Subject: 1/14 tracked loader for our dealers

Hello,

We make and sell 1/14 construction models through specialist dealers. Customers who own our trucks want a machine to load them. Please design a radio-controlled hydraulic tracked skid-steer loader with a working four-in-one bucket, ready to run. We expect to sell 300 a year.

It will dig dry sand and fine gravel, indoors and outside in dry weather. The payload is 0.3 kg. It must tip over a truck side 130 mm high, with the bucket floor sloping at least 40 degrees and the teeth at least 60 mm ahead of the tracks. A full lift should take no more than 4 s, and we want 0.1 m/s on the ground. It must turn on the spot with a full bucket.

It travels on our low-loader, which has 165 mm between the side rails and 315 mm of deck. The ramps limit the machine to 3.2 kg.

Our dealers stock a 7.4 V, 800 mAh pack, 53 x 30 x 14 mm, with an XT30 plug. Use that one, and keep total power within 60 W at its nominal voltage. We'd like 20 minutes of mixed work from a charge, and an owner should be able to change the pack without tools. Dealers also stock 3 mm hose with a 1.5 mm bore and M3 fittings, all rated for 20 bar, so please work at that pressure.

Dealers do the repairs. They must be able to take out the pump and valves without dismantling the tracks. If the radio signal is lost, everything must stop.

The works cost should stay below €1,400 a machine, with no more than €12,000 for tooling in total.

Regards,
Product manager

**Design reasoning**

**What the truck side asks of the arms**

The hardest geometric demand is tipping over 130 mm with the teeth still 60 mm ahead of the tracks. I start with a single pivot on each rear tower. With the bucket pin 19.5 mm ahead of the belly's front edge when lowered, and the pivot at mid-height, the pin comes back to the same place at the top. The tipped teeth then stand only 53 mm ahead of the tracks. Moving the bucket 7 mm forward cures that, but at mid-lift the pin would swing out to about 51 mm.

I choose a four-bar instead: an upright rear link, the arm, and a long guide link to the hull. The pin rises from 22 to 219 mm, never stands more than about 39 mm ahead of the belly edge, and is still 37 mm ahead at the top. There the floor slopes 45 degrees, and the teeth are 146 mm high and 70 mm ahead of the tracks.

One cylinder stands in each tower. With the arms down, the arm turns about a point 32.5 mm from the cylinder's line. The payload acts 232 mm from that point and the bucket's estimated 3.5 N about 214 mm. With the arms' own weight the pair must push about 55 N, and about 60 N a little higher, where the cylinder's lever is shortest at 30.5 mm. A 6 mm bore at 2 MPa gives 28.3 mm² x 2 MPa = 57 N each, 113 N in all. A 4 mm bore would give 50 N and stall.

All six cylinders share that bore, the piston, gland, rod eye and seals, so a dealer stocks one set. Barrels and rods are 303 stainless, glands and pistons brass. Each gland seals on the barrel's nose, so it can be turned to aim its port before a thin nut locks it.

Tilt is tighter. Its lever is 11 mm long, but when the bucket is rolled fully back the cylinder's line passes only 4 mm from the pin. Load and bucket then need about 65 N from the pair, and the rod side gives 85 N.

Strength doesn't size the arms. Full lift pressure makes only 113 x 32.5/183 = 20 N at the bucket pin with the arms down, and about 31 N at most higher up. In one arm's 8 x 17 mm section that's 31 x 140 x 6/(8 x 17²) = 11 MPa, against about 275 at yield. The 9 mm thickness comes from the forks: a 4.6 mm slot leaves two 2.2 mm cheeks. I mill the arms from 6061 aluminium, with a 32 mm side cutter opening the forks. In steel, arms and links would gain about 0.4 kg, and at my upper mass estimate of 2.8 kg that would leave nothing of the 3.2 kg.

**Two motors in a narrow hull**

A 20 mm gearmotor with its shaft is about 53 mm long. Two in line across the machine need 105 mm. Even at the full 165 mm width, two 31 mm tracks leave only 103 mm. So the motors lie lengthwise, side by side in a hull 67 mm wide inside, and drive the sprocket shafts through 16:20 bevel gears.

That turns 85 rpm into 68. With 17 teeth at a pitch of 6.0 mm, the belt moves 102 mm a turn, or about 0.115 m/s. Loaded, the machine weighs about 30 N. At a friction of 0.8 one track can grip with 12 N, which asks 12 N x 16.2 mm = 0.19 N m of the sprocket, and about 0.45 N m is available. The tracks slip before the motors stall, so it can turn on the spot. At the motor's rated 0.4 N m a pinion tooth carries 84 N, or 84/(2.7 x 0.6 x 0.3) = about 173 MPa, so I buy hardened gears.

Each shaft runs in two 684 bearings, 23 mm apart, with the sprocket's teeth 7 mm outside the outer one. The housing is built on the bench with its bevel wheel and slides in from outside.

Linked metal tracks would mean many small pieces and pins. A rubber belt needs a mould, but one mould serves both sides, and I spend tooling money there. Two aramid bands stop it stretching. The front idler slides in the track frame, and two springs press it forward with an estimated 47 N, so sand in the belt can push it back.

**Oil in the rear bay**

Both lift cylinders take 2 x 28.3 x 42 = 2,375 mm³. A gear pump with 18 teeth of module 0.4, 2.4 mm wide, moves 43 mm³ a turn, or 2.2 mL/s at 3,000 rpm. Without leakage that's a lift in 1.1 s. The surplus is there for leakage and throttling, and to keep leakage small the gears have 0.02 mm at the tips and 0.02 mm over both faces together. The gears are ground with their journals, and each body is ground to suit its pair. At 2 MPa the oil asks 43 x 2/(2π) = 14 N mm of a motor rated for 40.

Behind the valve, the pump and its pipe fitting would add about 33 mm to a 284 mm machine and overrun the deck. I put it underneath, with its motor across the bay.

Linear spools would need cranks from their servos. I use rotary face valves at 16 mm pitch, each in line with a 12 mm wide servo. Tapered notches meter the oil from 5 to 32 degrees. Oil behind the disc presses it on with at most 91 mm² x 2 MPa = 183 N. At a friction of 0.15 and a 4 mm radius that's 110 N mm, against the servo's 200 at stall. An acetal cross-slotted disc between them lets the spool float.

The ports take the dealers' M3 fittings. Only the suction line is larger, with M4 fittings and a 3 mm bore. Its pipe loses about 0.12 bar over 220 mm with oil of 0.05 Pa s, and the whole line with its fittings about 0.16. The tank in the nose holds about 16 mL, and all the rods together displace 1 mL.

**Making 300 a year**

Hull and bucket are laser-cut 304 stainless, mostly 1.5 mm, bent and welded. Sand scratches paint, and stainless doesn't rust there. The eight teeth are investment-cast and screwed on, so they can be replaced. Cab, roof, seat, hood and door would each need an injection mould. The tooling limit rules that out, so they're sintered from PA12, which also lets the seat, consoles and control levers be one piece.

**Wires, hoses, assembly and service**

Five hoses leave the hull through a window in each side. On a bare steel edge one could chafe through, burst at 20 bar and spray oil, so each window has a 1 mm lining of sintered PA12 with rounded edges. The steel is cut 1 mm larger all round, which leaves the hoses an opening of 42 x 12 mm. The lining is slit at its foot, so it springs into the painted window, and is glued there.

Three hoses run under clips along each arm. The tail lamps' leads have a loop for the door's swing, and the beacon's a bow for the cab's tilt. A small slide switch works the board's main transistor, so it doesn't carry the motor current.

The hull is welded and painted first, and its hose windows are lined. Drives, tray and tank follow, then the tracks, the bench-tested pump with its valves, the arms, the bucket, and last the cab and door. For repair, the cab, hood, battery and control board come off and the rear door opens. Ten hoses, two tank pipes, the wiring and four belly screws are undone, and the hydraulic unit slides out to the rear with the tracks in place. The cab tilts 28 degrees on friction rings, and the battery, held by hook and loop, comes out under it.

**Check against the brief**

- Payload 0.3 kg: lift force met, 113 N against 60 at the worst height. Tilt has 85 N against 65 before seal friction, so it's to be tested. At the furthest reach, load and bucket tip with about 0.55 N m; the frame resists with about 1.1 if its centre lies mid-track. To be tested.
- Tipping: met, with 146 mm height against 130, 70 mm reach against 60 and 45 degrees against 40.
- Lift in 4 s: to be tested, as it depends on pump leakage. I expect about 3.5 s.
- Speed 0.1 m/s: met at the motors' rated speed, 0.115. Turning on the spot: met by torque, to be tested on carpet.
- Deck: met, 146 of 165 mm wide over the bucket's hinge pins and 284 of 315 mm long.
- Mass 3.2 kg: estimated at 2.5 to 2.8 kg, to be weighed.
- 60 W: the budget is 7.5 A x 7.4 V = 56 W, to be measured. The board must cap it, as the pump motor's 45 W and the stalled track motors' 27 W exceed 60.
- 20 minutes: needs an average below 18 W, to be tested. At full power the pack lasts 6 minutes.
- Pack: its size and plug are met. Changing it without tools is to be tried, since it must lean forward over the tank to clear the cab.
- 20 bar and stocked hose: met at the pump, as the relief valve is set on each machine. It doesn't protect cylinders behind closed valves: the pressure from a shove on the bucket must be worked out, or relief valves added there.
- Pump and valve removal: met, as the tracks stay in place, though the cab, hood, battery and control board come off first.
- Signal loss: the receiver's failsafe centres the valves and stops the motors. To be tested.
- Cost and tooling: not costed. Shared cylinder parts, one belt mould and printed covers serve them. Quotes must show below €1,400 a machine and at most €12,000 of tooling.
- Dry sand and fine gravel: not shown. The digging force has to be worked out, and the glands still need wipers against grit.
- Four-in-one bucket: the jaw opens about 69 degrees; its grip is to be tested.
- Ready to run: a transmitter must be added.

Some weak spots stay open. The jaw cuts 137 mm wide and the tracks measure 145, so a strip of about 4 mm stays under each track. The bucket must grow 8 mm, for which the deck has room. With the arms down, a full dump drives the bucket into the ground and then against the tracks, so a switch on the arms must limit the tilt there. The closed valves leave the pump no free return, so the board must stop it between movements: over the relief valve, 4.3 W would heat 16 mL of oil by about 10 °C a minute before the metal takes its share. The bucket unlatches by hand, but its two jaw hoses must be undone as well.

design.py (build123d, millimetres) builds the pieces and their assembly, and ends with product, the parts list, where each made piece names the folder of its shop programs. Its other words: bodies: what moves as one, the first standing still; joins: how the copies of a body hold; joints: a tree, each at 0 in the pose drawn; stops: copies that meet at the end of a range; loops: pins that close a linkage; couples: gears, screws, belts and cables; springs: their two ends; cables: drawn only; order: each copy with the way it comes from, and how far; show: about six seconds of the product at work; carries: the load of its use; yearly: how many are made in a year; spec: the ratings, loads, sizes and flows of such a product; drives: what moves each axis; tools: tool points with their payload; tolerances: datums, sizes and fits that matter, by piece. Part 1 of 5:

FILE: design.py
"""+x runs to the rear from the front edge of the belly plate, +y to the machine's right, z up from the ground.
Pairs (x, z) lie in the side view. Of two copies the left one (-y) comes first."""
import functools
import math
from types import SimpleNamespace

from build123d import *


SIDES = (-1, 1)
FRONT, REAR, LEFT, RIGHT, DOWN, UP = (-1, 0, 0), (1, 0, 0), (0, -1, 0), (0, 1, 0), (0, 0, -1), (0, 0, 1)
CUT, KEEP = Mode.SUBTRACT, Mode.INTERSECT
PITCH = {1.6: 0.35, 2: 0.4, 2.5: 0.45, 3: 0.5, 4: 0.7, 6: 1.0, 8: 0.5}  # ISO metric; M8 is the fine thread of the glands
CLEAR = {1.6: 1.8, 2: 2.2, 2.5: 2.7, 3: 3.2}
PLAY = 0.05  # running clearance, taken off the shaft
PILOT = 1.3  # hole for a 1.6 thread-forming screw in nylon
THICK, THIN = 1.5, 1.0  # stainless sheet; the inside bend radius is one thickness
PIN, PIN_THREAD, SLOT, WELDED_SLOT, TONGUE = 3, 2.5, 4.6, 5, 4.4  # every pivot: pin, its thread, the gap of a milled and of a welded fork, what runs in the gap
PIN_FLATS, THREAD_RELIEF, WASHER = 4.5, 0.8, (6, 2.7, 0.5)  # hexagon bar for the pivot pins; the groove behind a turned thread; ISO 7089 M2.5
IDLER_WASHER, SMALL_WASHER = (9, 4.3, 0.8), (5, 2.2, 0.3)  # ISO 7089 M4 and M2
DISC = 32  # side cutter that opens the forks

# Hull
HULL_Y, BELLY_Z, KINK_X, TAIL_X, TAIL_Z, DECK_Z = 35, 13, 136, 173, 30, 64
WALL_Y, FLOOR_Z = HULL_Y - THICK, BELLY_Z + THICK
SLOPE, TAIL_LEAN, NOSE_LEAN = 25, 3.5, 11
BELLY_TAB = (6, 111)
BELLY_SLOTS = [(x, s * 14) for x in (20.3, 29.3) for s in SIDES]
TOWER_Y, TOWER_HIGH, TOWER_TABS = 48, 64, ((8, 16), (28, 36), (48, 56))
HOOD_FOOT, HOOD_PEAK, HOOD_FALL, RAIL_WIDE = (96, DECK_Z), (109, 108), 8.5, 5
HOOD_SCREWS = [(u, s * 31) for u in (7, 39) for s in SIDES]
HOSE_WINDOW, HOSE_WINDOW_SIZE, LINING, SIDE_HOLES = (154, 62), (42, 12), 1, [(55, 57), (89, 57)]  # the size is the clear opening inside the lining
FENDER = [(17, DECK_Z), (136, DECK_Z), (142, TAIL_Z)]
FENDER_R = 34.5
NOSE_FOOT, NOSE_RISE, NOSE_TOP = (-2, 13.5), 42, (19.3, 68.8)
NOSE_SCREWS = [(6.5, 22), (11, 47)]
STEPS, STEP_WIDE, STEP_SCREW = (17, 30), 30, (4.8, 11)
SKID_SIZE, SKID_THICK, SKID_RIBS, SKID_RIB_PITCH = (39, 68), 2.6, 6, 10.5
SKID_SCREWS = [(u, s * 21) for u in (11.5, 36) for s in SIDES]

# Lift linkage, arms down
LINK_PIN, HEEL_PIN, LEG_PIN, GUIDE_PIN = (159, 96), (146, 134), (112, 77), (36, 69)
LIFT_BASE, LIFT_EYE = (150, 35), (118.5, 102)
TILT_BASE, TIP_PIN, FRONT_TUBE, REAR_TUBE, KNEE = (0, 80), (-19.5, 22), (-14.5, 28), (157, 122), (8, 93)
ARM_Y, ARM_THICK, CRANK, CRANK_Z, RELIEF = 41.5, 9, 9, (48, 73), 0.6
LEG_BOSS_D, LEG_BOSS = 7, 1  # on the inside of an arm's leg, for the thread of its pin
LINK_BACK, LINK_CHANNEL = [(164, 91), (164.4, 124.6), (145.9, 141.5)], 0.8  # the rear link's back, and the depth of the channel down it
LINK_THICK, LINK_HUB, GUIDE_THICK, LUG_THICK, TAPPED_LUG = 11, 12.2, 7, 2, 3
FRONT_TUBE_D, REAR_TUBE_D, CAP_BOLT_R, CAP_BOLTS = 6, 8, 6, (150, 80, -35)
FLAG_REACH, BASE_FLAG, EYE_FLAG = 4.8, 0, 70
CLIPS = [((31, 94.3), 14, 0), ((62, 102.5), 13, RELIEF), ((116, 122), 32, 0)]  # middle, slant and sinking of each hose clip
CLIP_SCREW = -5.2
STUD_D, STUD_SINK, STUD_FLATS, STUD_FLATS_Y = 6, 3.5, 5, 33  # a tilt stud, its reamed seat in the arm and its spanner flats
TIP_Y = ARM_Y - CRANK - ARM_THICK / 2

# Coupler and bucket
TILT_Y, TILT_LEVER, TILT_LEVER_ANGLE = 21.8, 11, 110
CHEEK_GAP, CHEEK_THICK, SLEEVE_HEAD = 6.4, 2, 1
TOE_Z = (16.5, 22)  # where the cheeks bear on the blade, with the latch bolts in line with their holes
CHEEK_Y = TILT_Y - CHEEK_GAP / 2 - CHEEK_THICK
LATCH, HOOK_BAR, TIE_BAR, BAR_D = (-31, 16), (-31.5, 37), (-25, 23.5), 4
LATCH_TIP, LATCH_END, LATCH_KNOB, LATCH_TRAVEL = 26, 12, 14, 7
BLADE = [(-45.1, 2.8), (-37.5, 15), (-36.4, 42), (-33.8, 54)]  # its rear face
BLADE_Y, BLADE_CORNER_Z, BLADE_SLOTS, BLADE_SLOT_PITCH = 69.7, 45, 7, 4.6
JAW_PIN, JAW_BASE, JAW_LEVER, JAW_LEVER_ANGLE = (-39, 55), (-29.8, 10.5), 11, 43
JAW_Y, JAW_RAM_Y, JAW_LUG_Y, LIP_X, HEEL_X, SOLE_Z = 66, 63.5, 56.6, -89, -47, 1.3
PLUG_WELDS = [(x, y) for x in (-70.7, -56.6) for y in (-39.5, 0, 39.5)]
TEETH, TOOTH_PITCH, TOOTH_WIDE, TOOTH_TIP, TOOTH_ROOT, TOOTH_SCREWS = 8, 16.4, 6, -101, -75.3, (-83.7, -79.4)
TOOTH_TOP, TOOTH_SLOT = 4.8, 2.3  # as cast, the slot takes two painted plates
HINGE_JOURNAL, HINGE_FLATS = 4, 5.5
SPLITTER, SPLITTER_AT, SPLITTER_BORES, SPLITTER_SCREW = (8, 12, 11.5), 6, (-2.9, 2.9), 3.5

# Cylinders: all six share bore, piston, gland, rod eye and seals
BORE, BARREL_D, ROD_D, GLAND_D, EYE_R = 6, 8, 3, 11, 3.6
PISTON_LONG, GLAND_THREAD, GLAND_RELIEF, GLAND_NOSE, EYE_LONG, ROD_THREAD = 4, 3.5, 0.8, 6.7, 6.5, 3.3
BARREL_NOSE, NOSE_LAND, NOSE_GROOVE, NOSE_ROOT, LOCK_NUT = 7.1, 2.6, -2.1, 8.7, (10, 2)  # the barrel's nose in the gland's O-ring 7 x 1; flats and height of the nut
BASE_PORT, BASE_FLAT, GLAND_PORT, GLAND_FLAT = 6, 3, 2.2, 4.8  # both flats are wider than a banjo's washer
SEAL_WIDE, PISTON_GROOVE, PISTON_ROOT, GLAND_GROOVE, GLAND_ROOT = 1.3, 1.0, 4.4, 4.6, 4.55
LIFT_RAM, TILT_RAM, JAW_RAM = (42, 12, 0), (19.5, 12.5, 2.2), (12.4, 9.6, 12.4)  # stroke, solid foot, how far out as drawn
PORT, BANJO, BARB, HOSE, TWIN = 3, 5, 5, 3, 4.6  # port thread, side of a banjo's block, length of its barb, hose, a twin banjo's barbs from its screw

# Tracks
TRACK_Y, TRACK_WIDE, BELT_THICK, TREAD_HIGH, TREADS = 57, 31, 2.4, 2.6, 27
TREAD_LONG, TREAD_X, LUG_WIDE, LUG_HIGH, SEAM_POCKET = 6, 11.2, 8, 2.2, (2, 3.4, 0.6)
CORD_LINE, CORD_WIDE, CORD_THICK = BELT_THICK / 2, 13, 0.25  # two woven bands, about which the belt bends; on that line belt and sprocket both have a pitch of 6.0
IDLER_R, ROLLER_R, SPROCKET_R, SPROCKET_TEETH, SPROCKET_WIDE = 10, 6.5, 15, 17, 6
BELT_Z = BELT_THICK + TREAD_HIGH
FRONT_IDLER, REAR_IDLER, SPROCKET = (6.5, BELT_Z + IDLER_R), (121, BELT_Z + IDLER_R), (105, 40)
ROLLERS = [(37 + 19.5 * k, BELT_Z + ROLLER_R) for k in range(4)]
FRAME_GAP, AXLE_D, YOKE_CHEEK, CARRIER_THICK = 23, 4, 3, 3
CARRIER_Y, FRAME_Y = HULL_Y + CARRIER_THICK, TRACK_Y - FRAME_GAP / 2 - THICK
CARRIER_SCREWS, TRAY_SCREWS = [(15.5, 23), (15.5, 34.5)], [(50, 42), (85, 46)]
BEAM_SCREWS, BEAM_SINK, HATCH, HATCH_BOLT = [(55, 29), (77, 35.5)], 3, 9.5, 3
YOKE_BOLTS, YOKE_END, BEAM_START, TENSION_Z, TENSION_SEAT = [(24, 22.5), (24, 13), (14.5, 12.5)], 28, 31, 22.8, 3
YOKE_PLAY, YOKE_BOSS, YOKE_TRAVEL, TENSION_Y, TENSION_FITTED = 0.2, 3.8, (-1, 1.5), 3.5, 18  # the yoke slides on six bosses, and two springs press it on with 47 N
HUB_BOLTS, HUB_BOLT_R, HUB_CAP_Y, HUB_SEAT = 10, 6.5, 65, 62.5

# Track drives
MOTOR_Y, MOTOR_X, MOTOR_SCREW, CASE_WALL = 12.5, 90, 7.5, 2.5
BEVEL_MODULE, PINION_TEETH, WHEEL_TEETH, SHAFT_D, FLAT = 0.7, 16, 20, 4, 0.4
HOUSING_Y, HOUSING_END, HOUSING_SPIGOT, HOUSING_BOLT_R, FLANGE = 25, 52, 15.5, 10, 2  # the bevel wheel passes through the spigot's bore
BEARING, SHAFT_FIT = (4, 9, 4), 0.02  # 684; the shaft slides in, and is bonded
WHEEL_SCREW_Y, PINION_SCREW_X, SHAFT_Y, SHAFT_TURN = 22.3, 95, (17, HUB_SEAT - 0.1), 135
DRIVE_PIN, DRIVE_PIN_Y, DRIVE_SLOT = (1.5, 8), 55.1, (9.6, 1.6, 2)  # the cross pin that turns a sprocket
CASE_SCREWS = [(x, y) for x in (93.5, 103.7) for y in (5, 20)]
FOOT_SCREWS = [(110.4, y) for y in (-22, -10, 6.2, 22)]
BALLAST_SCREWS, TANK_SCREWS = [(10, s * 17.3) for s in SIDES], [(18.5, s * 24) for s in SIDES]

# Hydraulic unit
VALVE_X, VALVE_Z, VALVE_PITCH, MANIFOLD, SECTION_DEEP = 143, 69, 16, (7, 48, 20), 12
VALVE_YS = (-VALVE_PITCH, 0, VALVE_PITCH)  # lift, jaw, tilt
VALVE_SCREWS = [(a * 5.5, b * 7.5) for a in SIDES for b in SIDES]
PORT_R, GALLERY_X, SPOOL_DISC, SPOOL_THICK, SPOOL_SPRING, SPOOL_LONG, SPOOL_GROOVE, SPOOL_SWING = 4, 146, 11.5, 3, 4.6, 13.8, 9.2, 50
SPOOL_STEM, SPOOL_ROOT, SPOOL_TANG = 4, 2.45, (1.6, 1.7)  # a thin stem leaves the oil more of the disc's back; width and length of the tang
KIDNEY, KIDNEY_DEEP, METERING, METERING_DEEP = 35, 1.2, (44, 74), 0.26  # degrees from a kidney's middle to its end, and to root and tip of its V notches
SPLINE, HORN, SPOOL_COUPLING, COUPLING_AT = 3.9, (11, 4, 4), (13, 3.8), 12.3  # the servo's shaft; length, width and height of its horn; the cross-slotted disc, and its place along the spool
HANGER_X, SERVO_X, SERVO_EAR_X, SERVO, SERVO_SHAFT, SERVO_EAR = 136, 124, 117, (27, 12, 22.5), 6, 2.3
BRACKET_Y, BRACKET_Z, MOUNT_SCREWS, FOOT_BOLT = 28.3, 80, [(120.5, 50), (120.5, 74)], (117.5, 18.2)
PUMP, PUMP_SIZE, PUMP_Y, MOUNT_Y, PUMP_PORT_Y, PUMP_PORT_Z = (145, 38), (26, 24), (9.5, 23), -2.5, 17, 5
PUMP_SCREWS = [(PUMP[0] + a * 10.5, PUMP[1] + b * 9.5) for a in SIDES for b in SIDES]
PUMP_DOWELS, PUMP_HANGERS = [[(PUMP[0] + s * 5.5, PUMP[1] + s * rise) for s in SIDES] for rise in (10, -10)]
PUMP_MODULE, PUMP_TEETH, PUMP_GEAR_WIDE, PUMP_MOTOR_SCREW = 0.4, 18, 2.4, 8  # 43 mm3 a turn, 2.2 mL/s at 3000 rpm
PUMP_BACKLASH, PUMP_GAP, PRESS = 0.03, 0.02, 0.02  # the gap is that over each tooth, and that at both faces together
POCKET_BAND, GROUND_BAND, DOWEL_ZONE = 0.01, 0.004, 0.012  # plus or minus on the gear pockets' depth and on the pump's ground faces; position of its dowel holes
JOURNAL, PUMP_BUSH, BUSH_SINK, LIP_SEAL, DOWEL, COVER_NOTCH = 2.97, (5, 3, 3), 0.1, (7, 3, 2), (2, 6), 2.2
MOTOR_SHAFT, MOTOR_SHAFT_LONG, MOTOR_FLAT, PUMP_COUPLING, COUPLING_Y, COUPLING_SCREW, PUMP_TANG = 3.17, 6, 1.3, (7, 9), -1, 2.5, (1.5, 3)
PUMP_DRIVE, PUMP_IDLE = [(PUMP[0] + s * PUMP_MODULE * PUMP_TEETH / 2, PUMP[1]) for s in SIDES]
PUMP_FACE = PUMP[0] + PUMP_SIZE[0] / 2
RELIEF_Z, RELIEF_Y, RELIEF_IN, RELIEF_OUT, RELIEF_SINK = 55.3, (-24, 10), 5, -4, 2.2
RELIEF_CROSS, RELIEF_SEAT, RELIEF_SPRING = 141, 143.5, 7  # x of the cross bore and of the ball's seat, the spring as set
TANK_X, TANK_Y, TANK_Z, LID_THICK, TANK_PORT_X, SUCTION_Y, FILLER_Y = (10, 27), 29.5, (21, 48.5), 4, 22, -15, 5
LID_SCREWS, LID_BOSS = [(24.3, -26.7), (12.7, 26.7)], 2
PIPE_D, PIPE_WALL, PIPE_R, PIPE_IN, PIPE_SIDE_Y = 3, 0.3, 4.5, 3.5, -31.65
SUCTION_D, SUCTION_WALL, SUCTION_R, SUCTION_IN, SUCTION_PORT, SUCTION_BANJO = 3.5, 0.25, 6, 4.25, 4, 6.5  # the line loses 0.16 bar with oil at 20 C
TANK_TOP = TANK_Z[1] + LID_THICK
PIPE_Z, RETURN_Y = TANK_TOP + BANJO / 2, MANIFOLD[1] / 2 + BANJO / 2
SUCTION_X, SUCTION_Z = PUMP_FACE + SUCTION_BANJO / 2, TANK_TOP + SUCTION_BANJO / 2

# Electrics
TRAY_X, TRAY_Z, SPACER_HIGH = (46, 88), 51, 3
BOARD, BOARD_AT, BOARD_HOLE = (42, 50, 1.6), (67, -2), (18, 22)
SOCKETS = {"pump": ((-15, -5), 2, 3.96, 90), "battery": ((-15, 5.3), 2, 5, 270), "left motor": ((-17, -14.5), 2, 2, 90), "right motor": ((-17, 14.5), 2, 2, 90),
           "cab": ((17, -13), 4, 2, 90), "receiver": ((17, -2), 3, 2, 90), "speaker": ((17, 7), 2, 1.25, 90), "tail": ((17, 15), 2, 1.5, 90),
           "throttle": ((-9, -21), 3, 1.5, 0), "switch": ((-8, 22), 3, 1.25, 0)}  # middle, pins, pitch, angle of the row; only the two motors' plugs are alike
SWITCH_AT, SWITCH_CASE, SWITCH_SCREW, SWITCH_KNOB, SWITCH_TRAVEL = (58.8, 17, -9), (11, 5.6, 5), 7.5, 3, 3  # SS-12F15 slide switch, under the hood's end behind the door
BATTERY, BATTERY_AT, BATTERY_PAD, RECEIVER, RECEIVER_X, ESC = (14, 53, 30), (36, -2.5), 2.5, (23, 40, 12), 122, (28, 6, 10)

# Cab, hood and door
CAB_Y, CAB_WALL, CAB_PIN, CAB_TILT, CAB_BOSS = 31.5, 1.6, (97, 88), 28, 9
FRICTION_RING, FRICTION_GAP, INSERT = (4, 1.5), 1.15, (3.5, 4)  # O-rings squeezed at the cab's pivots hold it with 150 N mm, open or shut
SCREEN_FOOT, SCREEN_LEAN, SCREEN_HIGH, SCREEN_Y = (22, 70), 12.5, 56, 28.5
CAB_EAVES, CAB_SEAT = ((31, 131), (99, 135)), (46, 78)
ROOF_FRONT, ROOF_RISE, ROOF_Z, GRILLE, GRILLE_AT = (30, 133.5), 9, 139.5, (23, 36), 17.5
SIDE_WINDOW = [(35, 77, 3), (89, 77, 3), (94.5, 112, 3), (94.5, 129, 5), (46, 126.5, 4)]
PLUG_WINDOW = ((47, -2), 20, 22, 2)  # in the cab's floor and under the seat, over the battery's and the pump's plug
MESH_PITCH, MESH_BAR, MESH_THICK = 4.4, 0.9, 0.5
ROOF_SCREWS, SEAT_SCREWS, BEACON_AT = [(45, 25.5), (92, 26)], [(63, 0), (76, 0)], (88, -13)
SCREEN_HINGES, HANDLE_AT, WIPER_AT, HEAD_LAMP = (13, 41), (-29.5, 14, 40), (0, 7.5), (24.5, 55)
DOOR_Y, DOOR_Z, DOOR_DEEP, DOOR_WALL, DOOR_AXIS, DOOR_HINGES, DOOR_CATCH = 45, (2, 66), 9, 1.6, (2.3, 47.2), (14, 54), (-39.4, 24)
STRIKER, CATCH_SCREWS = (5, 6.4, 2), [(-33, z) for z in (21.5, 26)]  # the eye on the tower: its reach, width and thickness
DOOR_OPEN, HINGE_HIGH, HINGE_BOLT_Y = 170, 8, 41
LENS, LAMP_Y, LAMP_Z, LENS_PITCH, BRAKE_LAMP_Z = (13, 4.6, 2), 28.5, 50, 5.6, 54
SPEAKER_AT, EXHAUST_AT = 19, (50, -12)


# ---------------------------------------------------------------- plane geometry

def polar(centre, r, angle):
    return centre[0] + r * math.cos(math.radians(angle)), centre[1] + r * math.sin(math.radians(angle))


def heading(a, b):
    return math.degrees(math.atan2(b[1] - a[1], b[0] - a[0]))


def along(origin, angle, u, v=0):
    """The point u along the direction angle from origin, and v to the left of it."""
    return polar(polar(origin, u, angle), v, angle + 90)


def tail(high, out=0):
    """On the leaning rear face of the towers."""
    return along((TAIL_X, TAIL_Z), 90 + TAIL_LEAN, high, -out)


def xyz(point, y):
    return point[0], y, point[1]


def frame(origin, z, x=None):
    return Location(Plane(origin, x_dir=x, z_dir=z))


def slant(origin, angle, y=0):
    """A frame in the side view whose x runs along angle."""
    return Pos(xyz(origin, y)) * Rot(0, -angle, 0)


def edges_through(points, closed):
    """Lines through points (u, v) or (u, v, radius), with an arc in each corner that has a radius."""
    spots, corners = [Vector(p[0], p[1]) for p in points], []
    for k, point in enumerate(points):
        here = spots[k]
        if len(point) < 3 or not point[2]:
            corners.append([here])
            continue
        back, on = (spots[k - 1] - here).normalized(), (spots[(k + 1) % len(spots)] - here).normalized()
        half = math.acos(back.dot(on)) / 2
        reach, bulge = point[2] / math.tan(half), point[2] / math.sin(half) - point[2]
        corners.append([here + back * reach, here + (back + on).normalized() * bulge, here + on * reach])
    found = []
    for corner, following in zip(corners, corners[1:] + (corners[:1] if closed else [None])):
        if len(corner) == 3:
            found.append(Edge.make_three_point_arc(*corner))
        if following and (following[0] - corner[-1]).length > 1e-6:
            found.append(Edge.make_line(corner[-1], following[0]))
    return found


def outline(*points):
    face = Face(Wire(edges_through(points, True)))
    return face if face.normal_at().Z > 0 else -face


def disc(centre, d):
    return Pos(centre[0], centre[1]) * Face(Wire.make_circle(d / 2))


def pad(centre, long, wide, r=0, angle=0):
    """A rectangle with round corners; r = wide / 2 gives a slot."""
    if r == wide / 2:
        ends = [[along(centre, angle + turn, u, v) for u, v in ((long / 2 - r, -r), (long / 2, 0), (long / 2 - r, r))] for turn in (0, 180)]
        return Face(Wire([edge for a, b in (ends, ends[::-1]) for edge in (Edge.make_three_point_arc(*a), Edge.make_line(a[2], b[0]))]))
    return outline(*[(*along(centre, angle, a * long / 2, b * wide / 2), r) for a, b in ((-1, -1), (1, -1), (1, 1), (-1, 1))])


def hexagon(flats):
    return outline(*[polar((0, 0), flats / math.sqrt(3), 60 * k) for k in range(6)])


def wrapped(*circles):
    """The outline of a band round circles (centre, radius), given anticlockwise."""
    normals = [heading(a, b) - math.degrees(math.acos((ra - rb) / math.dist(a, b))) for (a, ra), (b, rb) in zip(circles, circles[1:] + circles[:1])]
    found = []
    for k, (centre, r) in enumerate(circles):
        start, sweep = normals[k - 1], (normals[k] - normals[k - 1]) % 360
        found.append(Edge.make_three_point_arc(*[polar(centre, r, start + sweep * f) for f in (0, 0.5, 1)]))
        found.append(Edge.make_line(polar(centre, r, normals[k]), polar(*circles[(k + 1) % len(circles)], normals[k])))
    return Face(Wire(found))


def folded(path, thick, radius=None):
    """The section of a bent sheet: one face follows path, and the metal lies to the left of it."""
    radius, near, far = radius or thick, [], []
    for k, point in enumerate(path):
        before, after = heading(*path[max(k - 1, 0):][:2]), heading(*path[min(k, len(path) - 2):][:2])
        turn = (after - before + 180) % 360 - 180
        near.append((*point, radius + thick * (turn > 0) if turn else 0))
        far.append((*polar(point, thick / math.cos(math.radians(turn / 2)), before + turn / 2 + 90), radius + thick * (turn < 0) if turn else 0))
    return outline(*near, *far[::-1])


def involute(module, teeth, backlash):
    """One flank as (radius, half angle of the tooth), from root to tip; 20 degree pressure angle."""
    pitch = module * teeth / 2
    base = pitch * math.cos(math.radians(20))
    unwound = lambda r: math.tan(a := math.acos(min(base / r, 1))) - a
    radii = (pitch - 1.25 * module, max(base, pitch - 0.8 * module), pitch + 0.1 * module, pitch + module)
    return [(r, (math.pi * module / 2 - backlash) / (2 * pitch) + unwound(pitch) - unwound(r)) for r in radii]


# ---------------------------------------------------------------- features; each works on the open BuildPart

WORK = SimpleNamespace(holes=[], threads=[], profile=None, drilled=True)


def piece(make):
    """Builds a piece once, and keeps its holes, threads and turned profile with it. drilled=False leaves the holes out."""
    @functools.cache
    @functools.wraps(make)
    def build(*sizes, drilled=True):
        WORK.holes, WORK.threads, WORK.profile, WORK.drilled = [], [], None, drilled
        part = make(*sizes)
        part.holes, part.threads, part.profile = WORK.holes, WORK.threads, WORK.profile
        return part
    return build


def raised(plane, faces, low, high, mode=Mode.ADD):
    faces = faces if isinstance(faces, list) else [faces]
    extrude([plane.offset(low) * face for face in faces], amount=high - low, dir=plane.z_dir, mode=mode)


def across(faces, y0, y1, mode=Mode.ADD):
    """Extrudes side-view faces (x, z) from y0 to y1."""
    raised(Plane.XZ, faces, -max(y0, y1), -min(y0, y1), mode)


def upward(faces, z0, z1, mode=Mode.ADD):
    raised(Plane.XY, faces, z0, z1, mode)


def lengthwise(faces, x0, x1, mode=Mode.ADD):
    """Extrudes end-view faces (y, z) from x0 to x1."""
    raised(Plane.YZ, faces, x0, x1, mode)


def revolved(points, mode=Mode.ADD):
    revolve(Plane.XZ * outline(*points), Axis.Z, mode=mode)


def turned(*profile):
    """A solid about Z from its outer profile (r, z) or (r, z, radius), in rising z."""
    WORK.profile = profile
    revolved([*[(0, profile[0][1])] * bool(profile[0][0]), *profile, *[(0, profile[-1][1])] * bool(profile[-1][0])])


def rod(d, z0, z1, edge=0.3):
    """The profile of a plain round with chamfered ends."""
    return [(d / 2 - edge, z0), (d / 2, z0 + edge), (d / 2, z1 - edge), (d / 2 - edge, z1)]


def stud(d, shoulder, tip):
    """The profile of a male thread with its relief groove, from shoulder to tip."""
    way, root = math.copysign(1, tip - shoulder), d / 2 - 0.7 * PITCH[d]
    thread(True, d, (0, 0, tip), (0, 0, shoulder + way * THREAD_RELIEF))
    return [(root, shoulder), (root, shoulder + way * THREAD_RELIEF), (d / 2, shoulder + way * THREAD_RELIEF), (d / 2, tip - way * 0.3), (d / 2 - 0.3, tip)][::int(way)]


def thread(male, d, start, end, pitch=None):
    WORK.threads.append({"male": male, "d": d, "pitch": pitch or PITCH[d], "from": list(start), "to": list(end)})


def drilled(points, way, d, depth, end="through", tap=False, ream=False, sink=0, run_on=None):
    """Holes that enter at points. end: "through", the drill's "point" or "flat". sink: the diameter of a 90 degree lead-in.
    With tap, d is the thread, and in a blind hole the tap drill runs on below it."""
    core = d - PITCH[d] if tap else d
    full = depth + ((run_on or 2.5 * PITCH[d]) if tap and end != "through" else 0)
    mouth = [(sink / 2, 0), (d / 2, (sink - d) / 2)] if sink else [(d / 2, 0)]
    foot = [(core / 2, depth), (core / 2, full)] if full > depth else []
    section = outline((0, 0), *mouth, (d / 2, depth), *foot, (0, full + 0.3 * core * (end == "point")))
    tool = Solid.revolve(Plane.XZ * section, 360, Axis.Z)
    points = points if isinstance(points, list) else [points]
    for point in points:
        WORK.holes.append({"at": tuple(point), "way": tuple(way), "d": d, "core": core, "depth": depth, "full": full, "end": end, "tap": tap, "ream": ream, "sink": sink})
        if tap:
            thread(False, d, point, Vector(point) + Vector(way) * depth)
    if WORK.drilled:
        add([frame(point, way) * tool for point in points], mode=CUT)


def tapped(points, way, d, depth, end="point", **more):
    drilled(points, way, d, depth, end, tap=True, **more)


def pierced(points, d, thick, **more):
    """Drilled holes through a plate that lies about y = 0."""
    drilled([xyz(p, thick / 2) for p in points], LEFT, d, thick, **more)


def handed(hand):
    """Mirrors the right-hand piece into the left-hand one."""
    if hand < 0:
        mirror(about=Plane.XZ, mode=Mode.REPLACE)
        for feature in WORK.holes + WORK.threads:
            for key in {"at", "way", "from", "to"} & set(feature):
                feature[key] = (feature[key][0], -feature[key][1], feature[key][2])


def sheet(face, thick, cuts=()):
    """A flat plate about y = 0, with laser-cut openings."""
    across(face, -thick / 2, thick / 2)
    if cuts:
        across(list(cuts), -thick, thick, CUT)


def piped(points, d, wall, radius):
    """A tube or wire along straights through points, bent to radius."""
    spots, found = [Vector(p) for p in points], []
    start = spots[0]
    for before, here, after in zip(spots, spots[1:], spots[2:]):
        back, on = (before - here).normalized(), (after - here).normalized()
        half = math.acos(back.dot(on)) / 2
        reach, bulge = radius / math.tan(half), radius / math.sin(half) - radius
        found += [Edge.make_line(start, here + back * reach), Edge.make_three_point_arc(here + back * reach, here + (back + on).normalized() * bulge, here + on * reach)]
        start = here + on * reach
    section = Face(Wire.make_circle(d / 2), [Wire.make_circle(d / 2 - wall)] if wall else None)
    sweep(frame(spots[0], spots[1] - spots[0]) * section, Wire([*found, Edge.make_line(start, spots[-1])]))


# ---------------------------------------------------------------- sizes that follow from the others

TILT_EYE, JAW_EYE = polar(TIP_PIN, TILT_LEVER, TILT_LEVER_ANGLE), polar(JAW_PIN, JAW_LEVER, JAW_LEVER_ANGLE)
HOUSING_BOLTS = [polar(SPROCKET, HOUSING_BOLT_R, 45 + 90 * k) for k in range(4)]
HATCH_BOLTS = [(x + s * HATCH_BOLT, z + s * HATCH_BOLT) for x, z in BEAM_SCREWS for s in SIDES]
TOOTH_YS = [(k - (TEETH - 1) / 2) * TOOTH_PITCH for k in range(TEETH)]
GLAND_MOUTH = -NOSE_LAND - GLAND_RELIEF - GLAND_THREAD
PUMP_TIPS, POCKET_Y = PUMP_MODULE * (PUMP_TEETH + 2), PUMP_Y[1] - PUMP_GEAR_WIDE - PUMP_GAP
TANG_REACH = round(POCKET_Y - COUPLING_Y - PUMP_COUPLING[1] + PUMP_TANG[1] - 0.3, 1)  # from the driving gear to the end of its tang
SERVO_SCREWS = (SERVO_SHAFT + SERVO_EAR, SERVO_SHAFT - SERVO[2] - SERVO_EAR)
BOARD_SCREWS = [(a * BOARD_HOLE[0], b * BOARD_HOLE[1]) for a in SIDES for b in SIDES]
TAIL = slant((TAIL_X, TAIL_Z), TAIL_LEAN)  # x out of the towers' rear face, z up it
SKID = slant((KINK_X, BELLY_Z), SLOPE)  # x up the belly's slope
NOSE = slant(NOSE_FOOT, -NOSE_LEAN)  # x into the nose panel, z up it
HOOD = slant(HOOD_PEAK, -HOOD_FALL)  # x down the hood
ROOF = slant(ROOF_FRONT, ROOF_RISE)  # x up the roof's front
SCREEN = frame(xyz(SCREEN_FOOT, 0), xyz(polar((0, 0), 1, 180 - SCREEN_LEAN), 0), LEFT)  # z out of the cab's front, y up it
CREST = slant(BLADE[2], heading(BLADE[2], BLADE[3]) - 90)  # x out of the back of the blade's top band, z up it
seat_of = lambda place, *point: tuple((place * Pos(*point)).position)
way_of = lambda place, *way: tuple((place * Pos(*way)).position - place.position)


def cylinder(base, eye, y, stroke, foot, out):
    shut = math.dist(base, eye) - out
    return SimpleNamespace(base=base, eye=eye, y=y, stroke=stroke, foot=foot, out=out, shut=shut, floor=foot + PISTON_LONG + stroke,
                           rod=round(shut - foot - PISTON_LONG - EYE_LONG, 1), angle=heading(base, eye))


RAMS = {"Lift": cylinder(LIFT_BASE, LIFT_EYE, ARM_Y, *LIFT_RAM), "Tilt": cylinder(TILT_BASE, TILT_EYE, TILT_Y, *TILT_RAM),
        "Jaw": cylinder(JAW_BASE, JAW_EYE, JAW_RAM_Y, *JAW_RAM)}
PINS = {"Link pin": (TOWER_Y + THICK + 1 - WALL_Y, 0), "Heel pin": ((LINK_HUB + SLOT) / 2, 3.6), "Leg pin": ((ARM_THICK + SLOT) / 2, (ARM_THICK - SLOT) / 2 + LEG_BOSS),
        "Guide pin": (LUG_THICK + WELDED_SLOT, TAPPED_LUG + 0.2), "Tilt pin": (CHEEK_THICK + CHEEK_GAP - WASHER[2], 2.9), "Jaw base pin": (BLADE_Y - JAW_LUG_Y, 5.5),
        "Jaw eye pin": (THICK + WELDED_SLOT, 4), "Cab pivot": (THICK + FRICTION_GAP, 3.8)}  # length of journal, of thread
PIPES = {"Suction pipe": [(TANK_PORT_X, SUCTION_Y - SUCTION_IN, SUCTION_Z), (TANK_PORT_X, PIPE_SIDE_Y, SUCTION_Z), (SUCTION_X, PIPE_SIDE_Y, SUCTION_Z),
                          (SUCTION_X, PIPE_SIDE_Y, PUMP[1] - PUMP_PORT_Z), (SUCTION_X, PUMP_PORT_Y - SUCTION_IN, PUMP[1] - PUMP_PORT_Z)],
         "Pressure pipe": [(PUMP_FACE + BANJO / 2, PUMP_PORT_Y, PUMP[1] + PUMP_PORT_Z + PIPE_IN), (PUMP_FACE + BANJO / 2, PUMP_PORT_Y, RELIEF_Z),
                           (PUMP_FACE + BANJO / 2, RELIEF_IN + PIPE_IN, RELIEF_Z)],
         "Return pipe": [(GALLERY_X - PIPE_IN, RETURN_Y, VALVE_Z - PORT_R), (114, RETURN_Y, VALVE_Z - PORT_R), (104, RETURN_Y, PIPE_Z), (TANK_PORT_X + PIPE_IN, RETURN_Y, PIPE_Z)]}
TUBES = {name: (SUCTION_D, SUCTION_WALL, SUCTION_R) if name == "Suction pipe" else (PIPE_D, PIPE_WALL, PIPE_R) for name in PIPES}
HANDLE = [(HANDLE_AT[0], HANDLE_AT[1], -CAB_WALL), (HANDLE_AT[0], HANDLE_AT[1], 5), (HANDLE_AT[0], HANDLE_AT[2], 5), (HANDLE_AT[0], HANDLE_AT[2], -CAB_WALL)]


# ---------------------------------------------------------------- hull

def belly_section():
    return folded([(0, BELLY_Z), (KINK_X, BELLY_Z), along((KINK_X, BELLY_Z), SLOPE, (TAIL_X - KINK_X) / math.cos(math.radians(SLOPE)))], THICK)


def tower_notches():
    return [outline(tail(low - 0.1, 1), tail(low - 0.1, -THICK), tail(high + 0.1, -THICK), tail(high + 0.1, 1)) for low, high in TOWER_TABS]


def hose_window(grow):
    """The hoses' clear opening, grown all round."""
    long, wide = [size + 2 * grow for size in HOSE_WINDOW_SIZE]
    return pad(HOSE_WINDOW, long, wide, wide / 2, 90 + TAIL_LEAN)


@piece
def make_belly():
    screws = BALLAST_SCREWS + FOOT_SCREWS + [(x, s * y) for x, y in CASE_SCREWS for s in SIDES]
    with BuildPart() as belly:
        across(belly_section(), -HULL_Y, HULL_Y)
        upward([pad((sum(BELLY_TAB) / 2, s * HULL_Y), BELLY_TAB[1] - BELLY_TAB[0] + 0.2, 2 * THICK) for s in SIDES], 0, 20, CUT)
        upward([disc(p, CLEAR[2]) for p in screws] + [pad(p, 3.2, 2.2, 1.1) for p in BELLY_SLOTS], 0, 20, CUT)
        tapped([seat_of(SKID, u, y, 0) for u, y in SKID_SCREWS], way_of(SKID, *UP), 1.6, THICK, "through")
    return belly.part


@piece
def make_hull_side():
    kink = (KINK_X - THICK * math.tan(math.radians(SLOPE / 2)), FLOOR_Z)
    corner = along(kink, SLOPE, (tail(1.8)[0] - kink[0]) / math.cos(math.radians(SLOPE)))
    hood_end = along(HOOD_PEAK, -HOOD_FALL, 44)
    with BuildPart() as side:
        across(outline((0.5, FLOOR_Z), (BELLY_TAB[0], FLOOR_Z), (BELLY_TAB[0], BELLY_Z), (BELLY_TAB[1], BELLY_Z), (BELLY_TAB[1], FLOOR_Z), (*kink, THICK), corner,
                       tail(TOWER_HIGH), (166, 97), (*hood_end, 0), (*HOOD_PEAK, 1), HOOD_FOOT, (19, DECK_Z, 3), (8.3, 54.5, 3)), -THICK / 2, THICK / 2)
        across([disc(LINK_PIN, 14), pad(along(CAB_PIN, 0, 3), CAB_BOSS + 6, CAB_BOSS, CAB_BOSS / 2)], -THICK / 2, THICK / 2)
        across([*tower_notches(), hose_window(LINING), disc(SPROCKET, HOUSING_SPIGOT + 0.3),
                disc(CAB_PIN, PIN + 0.2), *[disc(p, CLEAR[2]) for p in HOUSING_BOLTS + CARRIER_SCREWS + TRAY_SCREWS + NOSE_SCREWS + SIDE_HOLES]], -THICK, THICK, CUT)
        pierced([LINK_PIN, LIFT_BASE], PIN + 0.2, THICK)  # play for a pin through two welded walls
    return side.part


@piece
def make_window_lining():
    """Flush with both faces of the hull's side; slit at its foot, so that it springs into the painted window."""
    with BuildPart() as lining:
        sheet(hose_window(LINING - PLAY / 2), THICK, [hose_window(0)])
        rims = [wire for face in lining.faces().filter_by(Axis.Y) for wire in face.inner_wires()]
        fillet([edge for wire in rims for edge in wire.edges()], 0.5)
        across(pad(along(HOSE_WINDOW, 90 + TAIL_LEAN, -HOSE_WINDOW_SIZE[0] / 2), 4, 1, 0, 90 + TAIL_LEAN), -THICK, THICK, CUT)
    return lining.part


@piece
def make_tower_side():
    arch = [(x - THICK * math.tan(math.radians(40)) * k, z - THICK) for k, (x, z) in enumerate(FENDER[:2])]
    with BuildPart() as side:
        sheet(outline(tail(0), tail(TOWER_HIGH), (168, 103, 8), (149.5, 103, 9), (139, DECK_Z, 17), (104, DECK_Z), (104, arch[0][1]), (*arch[1], FENDER_R),
                      (FENDER[2][0] - THICK, TAIL_Z)), THICK, tower_notches())
        pierced([LINK_PIN, LIFT_BASE], PIN + 0.2, THICK)
        pierced([polar(LIFT_BASE, FLAG_REACH, BASE_FLAG)], 1.6, THICK, tap=True)
    return side.part


@piece
def make_tower_back(hinged):
    """In the TAIL frame, about the middle of the tower."""
    gap = TOWER_Y - HULL_Y
    with BuildPart() as back:
        lengthwise([pad((0, TOWER_HIGH / 2), gap, TOWER_HIGH), *[pad((0, (a + b) / 2), gap + 2 * THICK, b - a) for a, b in TOWER_TABS]], -THICK, 0)
        if hinged:
            tapped([(0, HINGE_BOLT_Y - ARM_Y, z + s * 2) for z in DOOR_HINGES for s in SIDES], FRONT, 1.6, THICK, "through")
    return back.part


@piece
def make_fender(hand):
    with BuildPart() as fender:
        across(folded(FENDER[::-1], THICK, FENDER_R), 0, TOWER_Y - HULL_Y)
        upward(outline((43, 14), (50, 4.5, 4), (86, 4.5, 6), (104, 14)), 0, DECK_Z + 1, CUT)
        handed(hand)
    return fender.part


@piece
def make_guide_lug(threaded):
    thick = TAPPED_LUG if threaded else LUG_THICK
    with BuildPart() as lug:
        sheet(outline((18, DECK_Z), (41, DECK_Z), (41, 74, 4.8), (30, 73.5, 10), (18, DECK_Z + 2)), thick, [] if threaded else [pad((27.5, 68), 7, 2.2, 1.1, 25)])
        pierced([GUIDE_PIN], PIN_THREAD if threaded else PIN, thick, tap=threaded, ream=not threaded)
    return lug.part


@piece
def make_hood_rail():
    with BuildPart() as rail:
        across(folded([along(HOOD_PEAK, -HOOD_FALL, 44), HOOD_PEAK, along(HOOD_PEAK, heading(HOOD_PEAK, HOOD_FOOT), 14)], THICK), -RAIL_WIDE / 2, RAIL_WIDE / 2)
        tapped([seat_of(HOOD, u, 0, 0) for u, y in HOOD_SCREWS if y > 0], way_of(HOOD, *DOWN), 1.6, THICK, "through")
    return rail.part


@piece
def make_collar(outer, inner, long):
    """Bosses, sleeves and spacers."""
    with BuildPart() as collar:
        turned(*rod(outer, 0, long, 0.2))
        drilled((0, 0, long), DOWN, inner, long)
    return collar.part


@piece
def make_nose_panel():
    """In the NOSE frame."""
    half, top = WALL_Y - 0.1, seat_of(NOSE.inverse(), *xyz(NOSE_TOP, 0))
    with BuildPart() as panel:
        across(folded([(top[0], top[2]), (0, NOSE_RISE), (0, 0)], THIN), -half + 2 * THIN + 0.5, half - 2 * THIN - 0.5)
        upward(folded([(10.5, half), (0, half), (0, -half), (10.5, -half)], THIN), 3.5, NOSE_RISE - 3)
        for s in SIDES:
            drilled([seat_of(NOSE.inverse(), *xyz(p, s * half)) for p in NOSE_SCREWS], (0, -s, 0), CLEAR[2], THIN)
        drilled([(0, s * STEP_SCREW[1], z + STEP_SCREW[0]) for z in STEPS for s in SIDES], REAR, CLEAR[1.6], THIN)
    return panel.part


@piece
def make_step():
    with BuildPart() as step:
        across(folded([(-7, 0), (0, 0), (0, 7.2)], THIN), -STEP_WIDE / 2, STEP_WIDE / 2)
        lengthwise(pad((0, 8.2), 16, 5, 1), -2, 1, CUT)
        drilled([(0, s * STEP_SCREW[1], STEP_SCREW[0]) for s in SIDES], FRONT, CLEAR[1.6], THIN)
        drilled([(-5, 3 * k, 0) for k in range(-4, 5)], UP, 1.3, THIN)
    return step.part


@piece
def make_skid_plate():
    """In the SKID frame."""
    long, wide = SKID_SIZE
    with BuildPart() as skid:
        upward(pad((1 + long / 2, 0), long, wide, 4), -SKID_THICK, 0)
        fillet(skid.edges().group_by(Axis.Z)[0], 2)
        ribs = [(k - (SKID_RIBS - 1) / 2) * SKID_RIB_PITCH for k in range(SKID_RIBS)]
        for y in ribs:
            loft([Pos(0, 0, 0.1 - SKID_THICK) * pad((21.5, y), 33, 6.4, 1.6), Pos(0, 0, -SKID_THICK - 0.9) * pad((22, y), 30, 3.6, 1)], ruled=True)
        upward([disc(p, 4) for p in SKID_SCREWS], -5, -1.4, CUT)
        upward([disc(p, 2) for p in SKID_SCREWS], -5, 0, CUT)
    return skid.part


# ---------------------------------------------------------------- tracks

def belt_line(grow=0):
    return wrapped((FRONT_IDLER, IDLER_R + grow), (REAR_IDLER, IDLER_R + grow), (SPROCKET, SPROCKET_R + grow))


def belt_stations(start, count):
    """Frames on the inside of the belt, at even steps along its cords from the point nearest start: x along it, z outward."""
    line = belt_line(CORD_LINE)
    runs = [(e, e.length) for e in line.outer_wire().order_edges()]
    total = sum(long for _, long in runs)

    def station(s):
        s %= total
        for edge, long in runs:
            if s <= long:
                return edge.position_at(s / long), edge.tangent_at(s / long)
            s -= long

    first = min(range(round(total * 10)), key=lambda k: (station(k / 10)[0] - Vector(*start)).length) / 10
    places = []
    for k in range(count):
        point, way = station(first + k * total / count)
        out = Vector(way.Y, -way.X)
        out = out if out.dot(point - line.center()) > 0 else -out
        places.append(frame((point.X, 0, point.Y), (out.X, 0, out.Y), (out.Y, 0, -out.X)) * Pos(0, 0, -CORD_LINE))
    return places


def cord_section():
    return belt_line(CORD_LINE + CORD_THICK / 2).cut(belt_line(CORD_LINE - CORD_THICK / 2)).faces()


def tread_block():
    """One ribbed block of the +y row."""
    top, edge = BELT_THICK + TREAD_HIGH, TRACK_WIDE / 2
    grooves = [p for y in (11.2, 9.3, 7.4, 5.5) for p in ((y + 0.45, top), (y, top - 0.35), (y - 0.45, top))]
    with BuildPart() as block:
        lengthwise(outline((1.8, 1.2), (edge - 0.3, 1.2), (edge - 0.3, BELT_THICK + 0.6), (edge - 2.2, top), *grooves, (3.3, top)), -TREAD_LONG, TREAD_LONG)
        across(outline((-TREAD_LONG / 2 - 0.3, 1), (TREAD_LONG / 2 + 0.3, 1), (TREAD_LONG / 2 - 0.5, top + 0.2), (0.5 - TREAD_LONG / 2, top + 0.2)), 0, edge, KEEP)
    return block.part


def seam_pocket():
    long, wide, deep = SEAM_POCKET
    with BuildPart() as pocket:
        across(outline((0.2 - long / 2, BELT_THICK - deep), (long / 2 - 0.2, BELT_THICK - deep), (long / 2 + 0.2, BELT_THICK + deep), (-0.2 - long / 2, BELT_THICK + deep)), -wide / 2, wide / 2)
    return pocket.part


def drive_lug():
    with BuildPart() as lug:
        across(outline((-1.45, 0.9), (-0.6, -LUG_HIGH), (0.6, -LUG_HIGH), (1.45, 0.9)), -LUG_WIDE / 2, LUG_WIDE / 2)
    return lug.part


@piece
def make_track():
    block, lug, pocket, in_mesh = tread_block(), drive_lug(), seam_pocket(), SHAFT_TURN - 2 * 360 / SPROCKET_TEETH
    treads = belt_stations((TREAD_X, BELT_Z), 2 * TREADS)
    with BuildPart() as track:
        across(belt_line(BELT_THICK), -TRACK_WIDE / 2, TRACK_WIDE / 2)
        across(belt_line(BELT_THICK + 1).cut(belt_line(BELT_THICK - 0.3)).faces(), -0.3, 0.3, CUT)  # centre seam
        across(belt_line(), -TRACK_WIDE, TRACK_WIDE, CUT)
        add([place * pocket for place in treads[1::2]], mode=CUT)
        add([place * Rot(0, 0, 180 * (1 - k % 2)) * block for k, place in enumerate(treads)]
            + [place * lug for place in belt_stations(polar(SPROCKET, SPROCKET_R, in_mesh), 2 * TREADS)])  # drive lugs
        for s in SIDES:
            across(cord_section(), s * (TRACK_WIDE / 2 - CORD_WIDE), s * TRACK_WIDE, CUT)
    return track.part


@piece
def make_track_cord():
    with BuildPart() as cord:
        across(cord_section(), -CORD_WIDE / 2, CORD_WIDE / 2)
    return cord.part


@piece
def make_wheel(r, wide):
    """Idlers and rollers; the belt's lugs run in the groove."""
    half, groove, root = wide / 2, LUG_WIDE / 2 + 0.3, r - LUG_HIGH - 0.5
    with BuildPart() as wheel:
        turned((r - 0.5, -half), (r, 0.5 - half), (r, -groove), (root, -groove), (root, groove), (r, groove), (r, half - 0.5), (r - 0.5, half))
        drilled((0, 0, half), DOWN, AXLE_D, wide, ream=True, sink=AXLE_D + 0.6)
    return wheel.part

@piece
def make_sprocket():
    """About the middle of its teeth; a gap lies on +x."""
    step, root = 360 / SPROCKET_TEETH, SPROCKET_R - LUG_HIGH - 0.3
    top, seat, (long, wide, deep) = HUB_CAP_Y - TRACK_Y, HUB_SEAT - TRACK_Y, DRIVE_SLOT
    with BuildPart() as sprocket:
        turned(*rod(2 * SPROCKET_R, -SPROCKET_WIDE / 2, SPROCKET_WIDE / 2), (8.5, SPROCKET_WIDE / 2), (8.5, top))
        gap = lambda a: outline(*[(*along((0, 0), a, u, v), r) for u, v, r in ((SPROCKET_R + 1, -2.1, 0), (root, -1.15, 1.1), (root, 1.15, 1.1), (SPROCKET_R + 1, 2.1, 0))])
        upward([gap(k * step) for k in range(SPROCKET_TEETH)], -SPROCKET_WIDE, SPROCKET_WIDE, CUT)
        upward(pad((0, 0), long, wide, wide / 2), -SPROCKET_WIDE / 2, deep - SPROCKET_WIDE / 2, CUT)  # for the cross pin
        drilled((0, 0, top), DOWN, SMALL_WASHER[0] + 0.5, top - seat, "flat")
        drilled((0, 0, seat), DOWN, SHAFT_D, seat + SPROCKET_WIDE / 2, ream=True)
        tapped([(*polar((0, 0), HUB_BOLT_R, 360 / HUB_BOLTS * k), top) for k in range(HUB_BOLTS)], DOWN, 1.6, 3.2)
    return sprocket.part


@piece
def make_hub_cap():
    with BuildPart() as cap:
        turned((8.5, 0), (8.5, 1.2), (8.2, 1.5), (4.7, 1.5), (4.7, 2.4), (4.1, 3))
        drilled([(*polar((0, 0), HUB_BOLT_R, 360 / HUB_BOLTS * k), 1.5) for k in range(HUB_BOLTS)], DOWN, CLEAR[1.6], 1.5)
    return cap.part


@piece
def make_carrier():
    with BuildPart() as carrier:
        sheet(outline((12, 19, 2), (117, 19, 2), (117, 54, 5), (96, 54, 5), (12, 38, 2)), CARRIER_THICK,
              [disc(SPROCKET, HOUSING_SPIGOT + 0.3)])
        pierced(HOUSING_BOLTS + CARRIER_SCREWS + TRAY_SCREWS, CLEAR[2], CARRIER_THICK)
        pierced(BEAM_SCREWS, 2.5, CARRIER_THICK, tap=True)
    return carrier.part


def beam_outline():
    return outline((BEAM_START, 19.5, 1), (88, 19.5, 1), (86, 44, 2), (BEAM_START, 28, 1))


def beam_window():
    return outline((60.5, 22.5, 3.3), (72, 22.5, 3.3), (70.5, 36.3, 3.3), (61.5, 33.6, 3.3))


@piece
def make_frame_spacer():
    with BuildPart() as spacer:
        sheet(beam_outline(), FRAME_Y - CARRIER_Y)
        pierced(BEAM_SCREWS, CLEAR[2.5], FRAME_Y - CARRIER_Y)
    return spacer.part


@piece
def make_frame_beam():
    """Drilled alike from both faces, so that it serves either track."""
    with BuildPart() as beam:
        sheet(beam_outline(), FRAME_GAP, [beam_window()])
        pierced(BEAM_SCREWS, CLEAR[2.5], FRAME_GAP)
        for s in SIDES:
            drilled([xyz(p, s * FRAME_GAP / 2) for p in BEAM_SCREWS], (0, -s, 0), 5, BEAM_SINK, "flat")
            tapped([xyz(p, s * FRAME_GAP / 2) for p in HATCH_BOLTS], (0, -s, 0), 1.6, 3.2)
        drilled([(BEAM_START, s * TENSION_Y, TENSION_Z) for s in SIDES], REAR, 5.3, YOKE_END - TENSION_SEAT + TENSION_FITTED - BEAM_START, "point")
    return beam.part


@piece
def make_frame_plate(outer):
    axles, (ahead, back), wide = ROLLERS + [REAR_IDLER], YOKE_TRAVEL, YOKE_BOSS + YOKE_PLAY
    with BuildPart() as plate:
        sheet(outline((-1, 9.5, 3), (30, 8, 20), (126, 8, 4.5), (126, 21, 5), (91, 21, 10), (87, 47, 2.5), (-1, 21, 3)), THICK)
        across([disc(p, CLEAR[2]) for p in axles] + [disc(p, CLEAR[2.5]) for p in BEAM_SCREWS], -THICK, THICK, CUT)
        across([pad(along(p, 0, (ahead + back) / 2), YOKE_BOSS + back - ahead, wide, wide / 2) for p in YOKE_BOLTS], -THICK, THICK, CUT)  # the slots' ends stop the yoke
        if outer:
            across([disc(p, CLEAR[1.6]) for p in HATCH_BOLTS], -THICK, THICK, CUT)
    return plate.part


@piece
def make_idler_yoke():
    """Its bosses stand proud of the frame plates, so that the cover's bolts leave it free to slide."""
    wide, boss, fork = FRAME_GAP - YOKE_PLAY, (FRAME_GAP + YOKE_PLAY) / 2 + THICK, FRAME_GAP / 2 - YOKE_CHEEK
    with BuildPart() as yoke:
        sheet(outline((1.5, 10, 3), (YOKE_END, 9.5, 1), (YOKE_END, 27, 1), (1.5, 19.5, 3)), wide)
        across([disc(p, YOKE_BOSS) for p in YOKE_BOLTS], -boss, boss)
        upward(pad((0, 0), 37, 2 * fork), 0, 30, CUT)
        pierced([FRONT_IDLER], AXLE_D, wide, ream=True)
        for s in SIDES:
            tapped([xyz(p, s * boss) for p in YOKE_BOLTS[:2]], (0, -s, 0), 1.6, 4.7)
            tapped(xyz(YOKE_BOLTS[2], s * boss), (0, -s, 0), 1.6, boss - fork, "through")
        drilled([(YOKE_END, s * TENSION_Y, TENSION_Z) for s in SIDES], FRONT, 5.3, TENSION_SEAT, "point")
    return yoke.part


@piece
def make_idler_axle():
    half = FRAME_GAP / 2 - YOKE_PLAY
    with BuildPart() as axle:
        turned(*rod(AXLE_D - PLAY, -half, half))
    return axle.part


@piece
def make_idler_cover():
    with BuildPart() as cover:
        sheet(outline((-1, 10, 3), (YOKE_END, 10, 2), (YOKE_END, 28, 2), (-1, 20, 3)), THIN, [disc(p, CLEAR[1.6]) for p in YOKE_BOLTS])
    return cover.part


@piece
def make_hatch():
    with BuildPart() as hatch:
        sheet(pad((0, 0), HATCH, HATCH, 1.5), THIN, [disc((s * HATCH_BOLT, s * HATCH_BOLT), CLEAR[1.6]) for s in SIDES])
    return hatch.part


# ---------------------------------------------------------------- track drives

@piece
def make_gear_case(hand):
    with BuildPart() as case:
        across(outline((MOTOR_X, FLOOR_Z), (107.5, FLOOR_Z), (107.5, 26), (114, 26), (114, 50), (MOTOR_X, 50)), 2, WALL_Y)
        lengthwise(outline((0, 24), (HOUSING_Y, 24, 4.2), (HOUSING_Y, 55), (0, 55)), MOTOR_X + CASE_WALL, 120, CUT)
        drilled(xyz(SPROCKET, WALL_Y), LEFT, HOUSING_SPIGOT, WALL_Y - HOUSING_Y, ream=True, sink=HOUSING_SPIGOT + 0.8)
        tapped([xyz(p, WALL_Y) for p in HOUSING_BOLTS], LEFT, 2, 5)
        tapped([(x, y, FLOOR_Z) for x, y in CASE_SCREWS], UP, 2, 5.5)
        drilled((MOTOR_X, MOTOR_Y, SPROCKET[1]), REAR, 7, CASE_WALL)
        drilled([(MOTOR_X, MOTOR_Y + s * MOTOR_SCREW, SPROCKET[1]) for s in SIDES], REAR, CLEAR[2.5], CASE_WALL)
        handed(hand)
    return case.part


@piece
def make_axle_housing():
    """z is the distance from the machine's middle."""
    spigot, flange, rim = (HOUSING_SPIGOT - PLAY) / 2, CARRIER_Y + FLANGE, HOUSING_BOLT_R + 2.3
    with BuildPart() as housing:
        turned((spigot - 0.4, HOUSING_Y), (spigot, HOUSING_Y + 0.4), (spigot, CARRIER_Y), (rim, CARRIER_Y), (rim, flange - 0.3), (rim - 0.3, flange), (6.8, flange),
               (6.8, HOUSING_END - 0.5), (6.3, HOUSING_END))
        drilled((0, 0, HOUSING_END), DOWN, 7.5, HOUSING_END - HOUSING_Y)
        for z, way in ((HOUSING_END, DOWN), (HOUSING_Y, UP)):
            drilled((0, 0, z), way, BEARING[1] - 0.01, BEARING[2], "flat", ream=True, sink=BEARING[1] + 0.6)
        drilled([(*polar((0, 0), HOUSING_BOLT_R, 45 + 90 * k), flange) for k in range(4)], DOWN, CLEAR[2], FLANGE)
    return housing.part


@piece
def make_sprocket_shaft():
    with BuildPart() as shaft:
        turned(*rod(SHAFT_D - SHAFT_FIT, *SHAFT_Y))
        lengthwise(pad((0, WHEEL_SCREW_Y), 2 * SHAFT_D, 4), SHAFT_D / 2 - FLAT, SHAFT_D, CUT)
        drilled((SHAFT_D / 2, 0, DRIVE_PIN_Y), FRONT, DRIVE_PIN[0] + PLAY, SHAFT_D)
        tapped((0, 0, SHAFT_Y[1]), DOWN, 2, 4.4)
    return shaft.part
